Subject: CF63 to CF40 reducing nipple

Hello,

We build ultra-high-vacuum chambers. Most have a spare CF63 port where the customer later wants a CF40 valve or gauge. We need a straight reducing nipple to join the two, about 300 a year in small batches. We can pay about €120 each, with no separate tooling charge.

Both ends must mate with ISO 3669 flanges and flat copper gaskets 2 mm thick:
- CF63: outside 114.3 mm, 17.5 mm thick, eight M8 bolts on 92.2 mm, gasket recess 82.5 mm, knife tip on 77.2 mm.
- CF40: outside 70 mm, 12.7 mm thick, six M6 bolts on 58.7 mm, gasket recess 48.3 mm, knife tip on 41.9 mm.

On both, the tip lies 0.65 mm under the face and the sealing flank falls outward at 20 degrees. We tighten M6 bolts to 12 N m and M8 to 22 N m.

The valve must stand at any angle about the port's axis, and changing that angle must not disturb the seal at the port. It weighs up to 5 kg, with its centre of mass 100 mm beyond the CF40 face, and the port may be horizontal. Keep the two faces no more than 85 mm apart. Our fitters put the M6 x 35 bolts in from the port side, so leave room for that.

The chambers run at 1e-12 mbar and are baked at 300 °C with heater tape. Air conductance in molecular flow should be at least 40 l/s. No leak may exceed 2e-10 mbar l/s, and we must be able to get helium to each gasket with the bolts tight.

We would like this made in your own vacuum-fittings machine shop. I understand that your lathe has no face-grooving tool, so please allow for that.

Regards,
Purchasing, chamber assembly

# The design

## What the joints and the valve ask for

The gaskets set the large forces. I take about 350 N per mm of knife edge, an estimate still to be tested:

- CF40: π × 41.9 × 350 = 46 kN.
- CF63: π × 77.2 × 350 = 85 kN.

With bolt force = torque / (0.2 × diameter), six M6 bolts at 12 N m give 60 kN and eight M8 bolts at 22 N m give 110 kN. Both close the faces with force to spare.

The valve weighs little beside this. Its 50 N acts 173 mm from the far end of a 76 mm nipple's tube, so the moment there is 8.7 N m. Air pressure adds 1 bar from outside.

At 1e-12 mbar everything facing the vacuum must be bare metal, without trapped gaps.

## Any angle, without opening the port

| Option | Result |
|---|---|
| Both flanges fixed | Hole pitches of 45 and 60 degrees allow only 15 degree steps. Fails. |
| CF63 end turns | Any angle, but turning it opens the port's seal. Fails. |
| **CF40 end turns** | Any angle. Only the small gasket is renewed. |

So the CF40 flange is split in two. An insert carries the knife edge and belongs to the vacuum wall. A loose bolt ring behind it carries the holes. The ring sees only air, so its running gap needs no seal.

## A tube to suit both gas and ring

The ring must pass over the tube, yet press on the back of an insert that fits a 48.3 mm recess. Each millimetre of tube diameter takes away bearing area.

| Tube | Conductance | Ring's seat | Verdict |
|---|---|---|---|
| 38 x 1.5 mm, bore 35 | 38 l/s at 76 mm long; about 40 at 70 mm | about 640 mm² | No reserve in flow; at 70 mm an M6 bolt has under 1 mm to spare |
| 42.4 x 2 mm pipe as bought | 48 l/s | about 336 mm² with a 43 mm ring bore | 137 MPa on the seat |
| **Same pipe, turned to 42 mm** | 48 l/s | 390 mm² | 118 MPa on the seat |

The bore of 38.4 mm has an area of 11.6 cm². At 11.6 l/s per cm² and a transmission factor of 0.36, it passes 48 l/s.

Turning the pipe true allows a ring bore of 42.2 mm. After edge breaks, the seat runs from 42.4 to 47.9 mm, and 46,000 / 390 = 118 MPa. Stainless 304 yields at 205 MPa or more when cold. The seat also starts behind the gasket's bite, which spans 41.9 to 43.8 mm.

The remaining 1.8 mm wall is ample. The valve bends it to 8,650 / 2,190 = 4 MPa. Outside air gives 0.1 × 21 / 1.8 = 1.2 MPa, against a yield stress of 205 MPa.

## Length from the M6 bolts

An M6 x 35 bolt with its head is 39 mm long. The flanges take 17.5 + 12.7 mm, so the least length is 69.2 mm. I choose 76 mm, which leaves 45.8 mm between the flange backs. The ring slides back over that same distance.

## Two knife edges

Each tip has a 90 degree included angle. When the faces meet, the tips stand 1.3 mm apart and bite 0.35 mm into each side of the 2 mm gasket.

On the CF63 flange the flank runs toward the recess wall, where a face-grooving tool would normally work. Ours must be cut with the end of a small boring bar. I therefore finish the flank in a flat 0.9 mm wide and 1.3 mm under the face. The gasket's surface lies 1 mm under the face, so the flat stays clear of it.

On the insert there is no wall in the way. The ring supplies it: its pocket stands 1.8 mm proud of the insert's rim and centres the gasket.

Two leak slots in each flange, 1.5 mm wide and 1 mm deep, lead helium to the gasket with the faces closed.

## Welds that leave no gap toward the vacuum

Both seams are made from inside, without filler, through the tube's whole wall. The sockets have 0.1 mm of diametral clearance and stay open to the air behind. A second weld outside would trap gas and hide a leak.

- **Large flange:** the tube stops 3 mm under the face, against a lip 1.8 mm thick, equal to its own wall. A relief groove from 46 to 54 mm diameter, with its floor 5 mm under the face, separates this lip from the heavy flange, so lip and tube melt together.
- **Insert:** the tube stops 5.5 mm behind the face. The mouth is 40.5 mm wide to 3.5 mm deep, then slopes to the tube's bore at 5 mm. That lip supplies metal for the weld.

## Pieces cut from stock

At 300 a year, forging dies would not pay, and the price has no room for them. Turning flange and tube from one bar would take about 5.8 kg of steel for a 1.2 kg piece. Separate pieces and two short welds waste less.

| Piece | Material | Process | What it asks of the shape |
|---|---|---|---|
| Large flange | stainless steel 304 | turned from a sawn slug; holes, slots and relief milled | knife edge and recess wall in one chucking |
| Tube | stainless steel 304 | turned and parted from stock pipe | square ends, since they set length and parallelism |
| Knife-edge insert | stainless steel 304 | turned from bar, edge last in soft jaws | enough rim to grip |
| Bolt ring | stainless steel 304 | turned from bar, then drilled and slotted | pocket depth cut from the front face |

The flanges and insert come from low-inclusion bar of 170 HB or more. One alloy throughout suits the welds and the bake. The nipple weighs about 1.5 kg. Nothing is bought in finished; gaskets and bolts belong to the installation.

## The ring goes on before the second weld

1. Degrease all pieces and protect the knife edges.
2. Seat the tube in the large flange and weld it inside.
3. Slide the ring on, pocket toward the free end.
4. Seat the insert, check length and parallelism, and weld it inside.
5. Remove heat tint, and check the knife edge and the ring's movement.
6. Clean, helium test, cap and bag.

## Check against the brief

| Target | Verdict |
|---|---|
| ISO 3669 interfaces | Met in the sizes; small knife edge to be measured after welding |
| Any angle, port seal undisturbed | Met: the ring turns 360 degrees when unbolted |
| Faces at most 85 mm apart | Met: 76 mm |
| M6 x 35 bolts from the port side | Met: 45.8 mm for a 39 mm bolt |
| Conductance at least 40 l/s | Met by calculation: 48 l/s |
| 5 kg valve | Met cold, by calculation: 4 MPa in the tube; at the small gasket it changes the edge load by about 4 N/mm of 350. Hot, it depends on the small weld |
| 1e-12 mbar | To be tested |
| Leak at most 2e-10 mbar l/s | To be tested |
| Helium access | Met: two slots at each end |
| Bake at 300 °C | Not shown: the small weld may reach 155 MPa, above its hot proof stress; to be changed as below, then tested |
| €120 each, no tooling charge | Not costed; stock bar and pipe, no dies and two welds without filler serve it. The shop must still price the pieces, welding and leak test |

Weak spots, of which the first two must be solved before release:

- **Hot seat.** At 300 °C the bolts are about a tenth less stiff, so the seat bears 106 MPa against a proof stress of 110 to 129 MPa. That margin is too thin for an estimated gasket force. The tube, both its sockets and the ring's bore must become narrower; this widens the seat but costs flow, of which 8 l/s is to spare. I estimate that the small knife edge sinks 0.02 mm at that temperature.
- **Small weld.** Its centre lies about 5 mm from the knife tip, and the edge is not recut afterwards. Average weld stress is estimated at 85 to 155 MPa. The upper figure exceeds the hot proof stress, so the insert and its weld must be reworked along with the narrower tube until the calculated stress stays below it. Then a baked joint must be tested.
- **Service.** The ring is captive and cannot be replaced alone. A scratch across a sealing flank means recutting or scrap.

design.py (build123d, millimetres) builds the pieces and their assembly, and ends with product, the parts list, where each made piece names the folder of its shop programs. Its other words: bodies: what moves as one, the first standing still; joins: how the copies of a body hold; joints: a tree, each at 0 in the pose drawn; stops: copies that meet at the end of a range; order: each copy with the way it comes from, and how far; show: about six seconds of the product at work; stands: false if it is held, hung or bolted down; mounted: what a wall, door or bench holds; part_of: the larger machine; carries: the load of its use; yearly: how many are made in a year; spec: the ratings, loads, sizes and flows of such a product.

FILE: design.py
"""Straight CF reducing nipple: a fixed CF63 flange and a rotatable CF40 flange on one tube."""
from math import radians, tan
from types import SimpleNamespace

from build123d import *


MATERIAL = "stainless steel 304"  # flanges and insert from low-inclusion bar of 170 HB or more
LENGTH = 76  # face to face, with the bolt ring seated

# Mating faces to ISO 3669; "wall" is the gasket recess, "tip" the knife edge
CF63 = SimpleNamespace(d=114.3, thick=17.5, holes=8, hole=8.4, circle=92.2, wall=82.5, tip=77.2,
                       rim_chamfer=0.8, hole_chamfer=0.3)
CF40 = SimpleNamespace(d=70, thick=12.7, holes=6, hole=6.7, circle=58.7, wall=48.3, tip=41.9,
                       rim_chamfer=0.5, hole_chamfer=0.2)
TIP_DEPTH = 0.65  # knife tip under the face
FLOOR_DEPTH = 1.2  # floor inside the knife edge
FLANK_ANGLE = 20  # sealing flank; the inner flank stands square to it
FLANK_SLOPE = tan(radians(FLANK_ANGLE))
INNER_FLANK = (FLOOR_DEPTH - TIP_DEPTH) * FLANK_SLOPE  # its radial width
ROOT_DEPTH = 1.3  # the CF63 flank ends in a narrow flat at the wall, clear of the gasket

RIM_GROOVE = 1  # half round, at mid-thickness
SLOT_WIDTH, SLOT_DEPTH = 1.5, 1  # leak-test slots
EDGE = 0.3  # broken edges
FINE_EDGE = 0.2  # broken edges beside the gasket
SEAT_EDGE = 0.1  # small, to keep the seat between ring and insert wide
CORNER_EDGE = 0.15  # clears the tool's radius in a socket or pocket

PIPE_D, PIPE_WALL = 42.4, 2  # the tube's stock
TUBE_D = 42  # turned true from end to end, so that the ring's bore can be close
TUBE_BORE = PIPE_D - 2 * PIPE_WALL
SOCKET_D = TUBE_D + 0.1  # stays open to the air, so that it traps no gas
THROAT_D, THROAT_DEPTH = 40.5, 3.5  # mouth of the insert; behind it the weld lip slopes in to the tube's bore
LIP_DEPTH = 5  # face to the end of that slope
SMALL_LAND = 5.5  # face to tube shoulder, the middle of the weld
LARGE_LAND = 3  # face to tube shoulder; leaves a weld lip as thick as the tube's wall
TUBE_LENGTH = LENGTH - LARGE_LAND - SMALL_LAND
# A groove round the large flange's weld lip lets it melt together with the tube
RELIEF = SimpleNamespace(circle=50, width=4, depth=5, radius=1)

INSERT_D = CF40.wall - 0.1  # free in the ring's pocket; the weld draws it smaller
POCKET_DEPTH = 7.5  # leaves the ring's lip about as strong as the insert
RING_BORE = TUBE_D + 0.2  # the seat reaches in behind the gasket's bite
RING_TRAVEL = LENGTH - CF63.thick - CF40.thick
RING_TURN = -16.5
AXIS_HEIGHT = CF63.d / 2


def slot_angle(cf):
    """The leak slots lie midway between two bolt holes."""
    return 90 if cf.holes % 4 else 180 / cf.holes


def flank_z(cf, d):
    """Height of the sealing flank at diameter d."""
    return -TIP_DEPTH - (d - cf.tip) / 2 * FLANK_SLOPE


def circles(part, d):
    """The round edges of diameter d, from back to front."""
    round_edges = part.edges().filter_by(GeomType.CIRCLE)
    return round_edges.filter_by(lambda e: abs(2 * e.radius - d) < 0.01).sort_by(Axis.Z)


def bolt_disc(cf):
    """A flange with rim groove, bolt holes and leak slots; its face lies at z = 0."""
    with BuildPart() as disc:
        with BuildSketch():
            Circle(cf.d / 2)
        extrude(amount=-cf.thick)
        chamfer(circles(disc, cf.d), cf.rim_chamfer)
        with Locations((0, 0, -cf.thick / 2)):
            Torus(cf.d / 2, RIM_GROOVE / 2, mode=Mode.SUBTRACT)
        with PolarLocations(cf.circle / 2, cf.holes):
            Hole(cf.hole / 2)
        chamfer(circles(disc, cf.hole), cf.hole_chamfer)
        with BuildSketch():
            Rectangle(cf.d + SLOT_WIDTH, SLOT_WIDTH, rotation=slot_angle(cf))
            Circle(cf.wall / 2 - SLOT_WIDTH / 2, mode=Mode.SUBTRACT)  # they end short of the knife edge
        extrude(amount=-SLOT_DEPTH, mode=Mode.SUBTRACT)
    return disc.part


def gasket_recess(cf, depth=None):
    """The room in front of a knife edge, out to the wall that centres the gasket."""
    with BuildPart() as recess:
        with BuildSketch(Plane.XZ):
            Polygon((0, 0), (0, -FLOOR_DEPTH), (cf.tip / 2 - INNER_FLANK, -FLOOR_DEPTH),
                    (cf.tip / 2, -TIP_DEPTH), (cf.wall / 2, flank_z(cf, cf.wall)), (cf.wall / 2, 0),
                    align=None)
            if depth:
                Rectangle(cf.d, 2 * depth, mode=Mode.INTERSECT)
        revolve(axis=Axis.Z)
    return recess.part


def make_large_flange():
    with BuildPart() as flange:
        add(bolt_disc(CF63))
        add(gasket_recess(CF63, ROOT_DEPTH), mode=Mode.SUBTRACT)  # CF63 knife edge
        Hole(TUBE_BORE / 2)
        with BuildSketch(Plane.XY.offset(-LARGE_LAND)):  # tube socket
            Circle(SOCKET_D / 2)
        extrude(amount=-CF63.thick, mode=Mode.SUBTRACT)
        with BuildSketch(Plane.XZ):  # weld relief
            with Locations((RELIEF.circle / 2, 0)):
                RectangleRounded(RELIEF.width, 2 * RELIEF.depth, RELIEF.radius)
        revolve(axis=Axis.Z, mode=Mode.SUBTRACT)
        chamfer(circles(flange, SOCKET_D)[0], EDGE)
        for d in (TUBE_BORE, RELIEF.circle - RELIEF.width, RELIEF.circle + RELIEF.width):
            chamfer(circles(flange, d)[-1], FINE_EDGE)
        chamfer(circles(flange, CF63.wall).group_by(Axis.Z)[-1], FINE_EDGE)
    return flange.part


def make_tube():
    with BuildPart() as tube:
        with BuildSketch():
            Circle(TUBE_D / 2)
            Circle(TUBE_BORE / 2, mode=Mode.SUBTRACT)
        extrude(amount=-TUBE_LENGTH)
        chamfer(circles(tube, TUBE_D), CORNER_EDGE)
    return tube.part


def make_insert():
    """The CF40 knife edge; z = 0 is the face of the seated bolt ring."""
    with BuildPart() as insert:
        with BuildSketch():
            Circle(INSERT_D / 2)
        extrude(amount=-POCKET_DEPTH)
        add(gasket_recess(CF40), mode=Mode.SUBTRACT)
        Hole(TUBE_BORE / 2)
        with BuildSketch(Plane.XZ):  # throat and weld lip
            Polygon((0, 0), (0, -LIP_DEPTH), (TUBE_BORE / 2, -LIP_DEPTH), (THROAT_D / 2, -THROAT_DEPTH),
                    (THROAT_D / 2, 0), align=None)
        revolve(axis=Axis.Z, mode=Mode.SUBTRACT)
        with BuildSketch(Plane.XY.offset(-SMALL_LAND)):  # tube socket
            Circle(SOCKET_D / 2)
        extrude(amount=-POCKET_DEPTH, mode=Mode.SUBTRACT)
        chamfer(circles(insert, INSERT_D)[0], CORNER_EDGE)
        chamfer(circles(insert, SOCKET_D)[0], SEAT_EDGE)
        chamfer(circles(insert, THROAT_D)[-1], FINE_EDGE)
    return insert.part


def make_bolt_ring():
    with BuildPart() as ring:
        add(bolt_disc(CF40))
        # The pocket's floor presses the insert; its wall is the CF40 gasket recess
        CounterBoreHole(RING_BORE / 2, CF40.wall / 2, POCKET_DEPTH)
        chamfer(circles(ring, RING_BORE)[0], EDGE)
        chamfer(circles(ring, RING_BORE)[-1], SEAT_EDGE)
        chamfer(circles(ring, CF40.wall).group_by(Axis.Z)[-1], FINE_EDGE)
    return ring.part


if __name__ == "__main__":
    large_face = Location((0, 0, AXIS_HEIGHT), (-90, 0, 0))
    small_face = Location((0, -LENGTH, AXIS_HEIGHT), (90, 0, 0))
    assembly = Compound(children=[
        large_face * make_large_flange(),  # Large flange-1
        small_face * Pos(Z=-SMALL_LAND) * make_tube(),  # Tube-1
        small_face * make_insert(),  # Knife-edge insert-1
        small_face * Rot(Z=RING_TURN) * make_bolt_ring(),  # Bolt ring-1
    ])

product = {
    "name": "CF63 to CF40 reducing nipple",
    "yearly": 300,
    "part_of": "ultra-high-vacuum chamber",
    "stands": False,
    "mounted": ["Large flange-1"],  # by eight M8 bolts, on the chamber's port
    "pieces": {
        "Large flange": {"folder": "large_flange", "material": MATERIAL, "finish": "stainless steel"},
        "Tube": {"folder": "tube", "material": MATERIAL, "finish": "stainless steel"},
        "Knife-edge insert": {"folder": "insert", "material": MATERIAL, "finish": "stainless steel"},
        "Bolt ring": {"folder": "bolt_ring", "material": MATERIAL, "finish": "stainless steel"},
    },
    "bodies": {"weldment": ["Large flange-1", "Tube-1", "Knife-edge insert-1"], "ring": ["Bolt ring-1"]},
    # TIG without filler, all round from the vacuum side only, through the tube's whole wall;
    # the pieces are drawn as fitted up, without the rippled beads, 4 wide
    "joins": [["Tube-1", "Large flange-1", "weld"], ["Tube-1", "Knife-edge insert-1", "weld"]],
    # The ring turns and slides by hand, unloaded. In use six M6 bolts lock it against the insert;
    # the bolts and copper gaskets of both ends belong to the installation and are left out
    "joints": [{"name": "ring", "type": "turn-slide", "on": "weldment", "moves": "ring",
                "at": [0, -LENGTH, AXIS_HEIGHT], "axis": [0, 1, 0], "range": [0, RING_TRAVEL]}],
    "stops": [{"joint": "ring.slide", "at": 0, "between": ["Bolt ring-1", "Knife-edge insert-1"]},
              {"joint": "ring.slide", "at": RING_TRAVEL, "between": ["Bolt ring-1", "Large flange-1"]}],
    "order": [{"put": ["Large flange-1"]},
              {"put": ["Tube-1"], "from": [0, -1, 0], "travel": CF63.thick},
              {"put": ["Bolt ring-1"], "from": [0, -1, 0], "travel": CF40.thick},
              {"put": ["Knife-edge insert-1"], "from": [0, -1, 0], "travel": CF40.thick}],
    "show": [{"move": {"ring.slide": 30}, "seconds": 1.5},
             {"move": {"ring.turn": 180}, "seconds": 2},
             {"move": {"ring.slide": 0}, "seconds": 1.5},
             {"move": {"ring.turn": 180 + RING_TURN}, "seconds": 1}],
    # A 5 kg valve or gauge; it is bolted to the ring and overhangs the insert
    "carries": [{"on": ["Knife-edge insert-1"], "newtons": 50}],
    "spec": {
        "size": [CF63.d, LENGTH, CF63.d],
        "grams": 1500,
        "mates": [["Large flange-1", "CF63 flange", [0, 0, AXIS_HEIGHT], [0, 1, 0]],
                  ["Bolt ring-1", "CF40 flange", [0, -LENGTH, AXIS_HEIGHT], [0, -1, 0]]],
        "vacuum": ["Large flange-1", "Tube-1", "Knife-edge insert-1"],
        "mbar": 1e-12,
        "bake_c": 300,
        "range_c": [-196, 300],
        # The air outside. The gaskets' 46 kN (CF40) and 85 kN (CF63) go back through the bolts, not the tube:
        # the ring's seat of 390 mm2 bears 118 MPa cold, and 106 at 300 C, where the bolts are less stiff
        "loads": [{"in": "Tube-1", "bar": -1}],
        "flows": [{"of": "vacuum", "bar": -1, "bore": 38,
                   "in": [0, -SMALL_LAND, AXIS_HEIGHT], "out": [0, SMALL_LAND - LENGTH, AXIS_HEIGHT]}],
    },
}
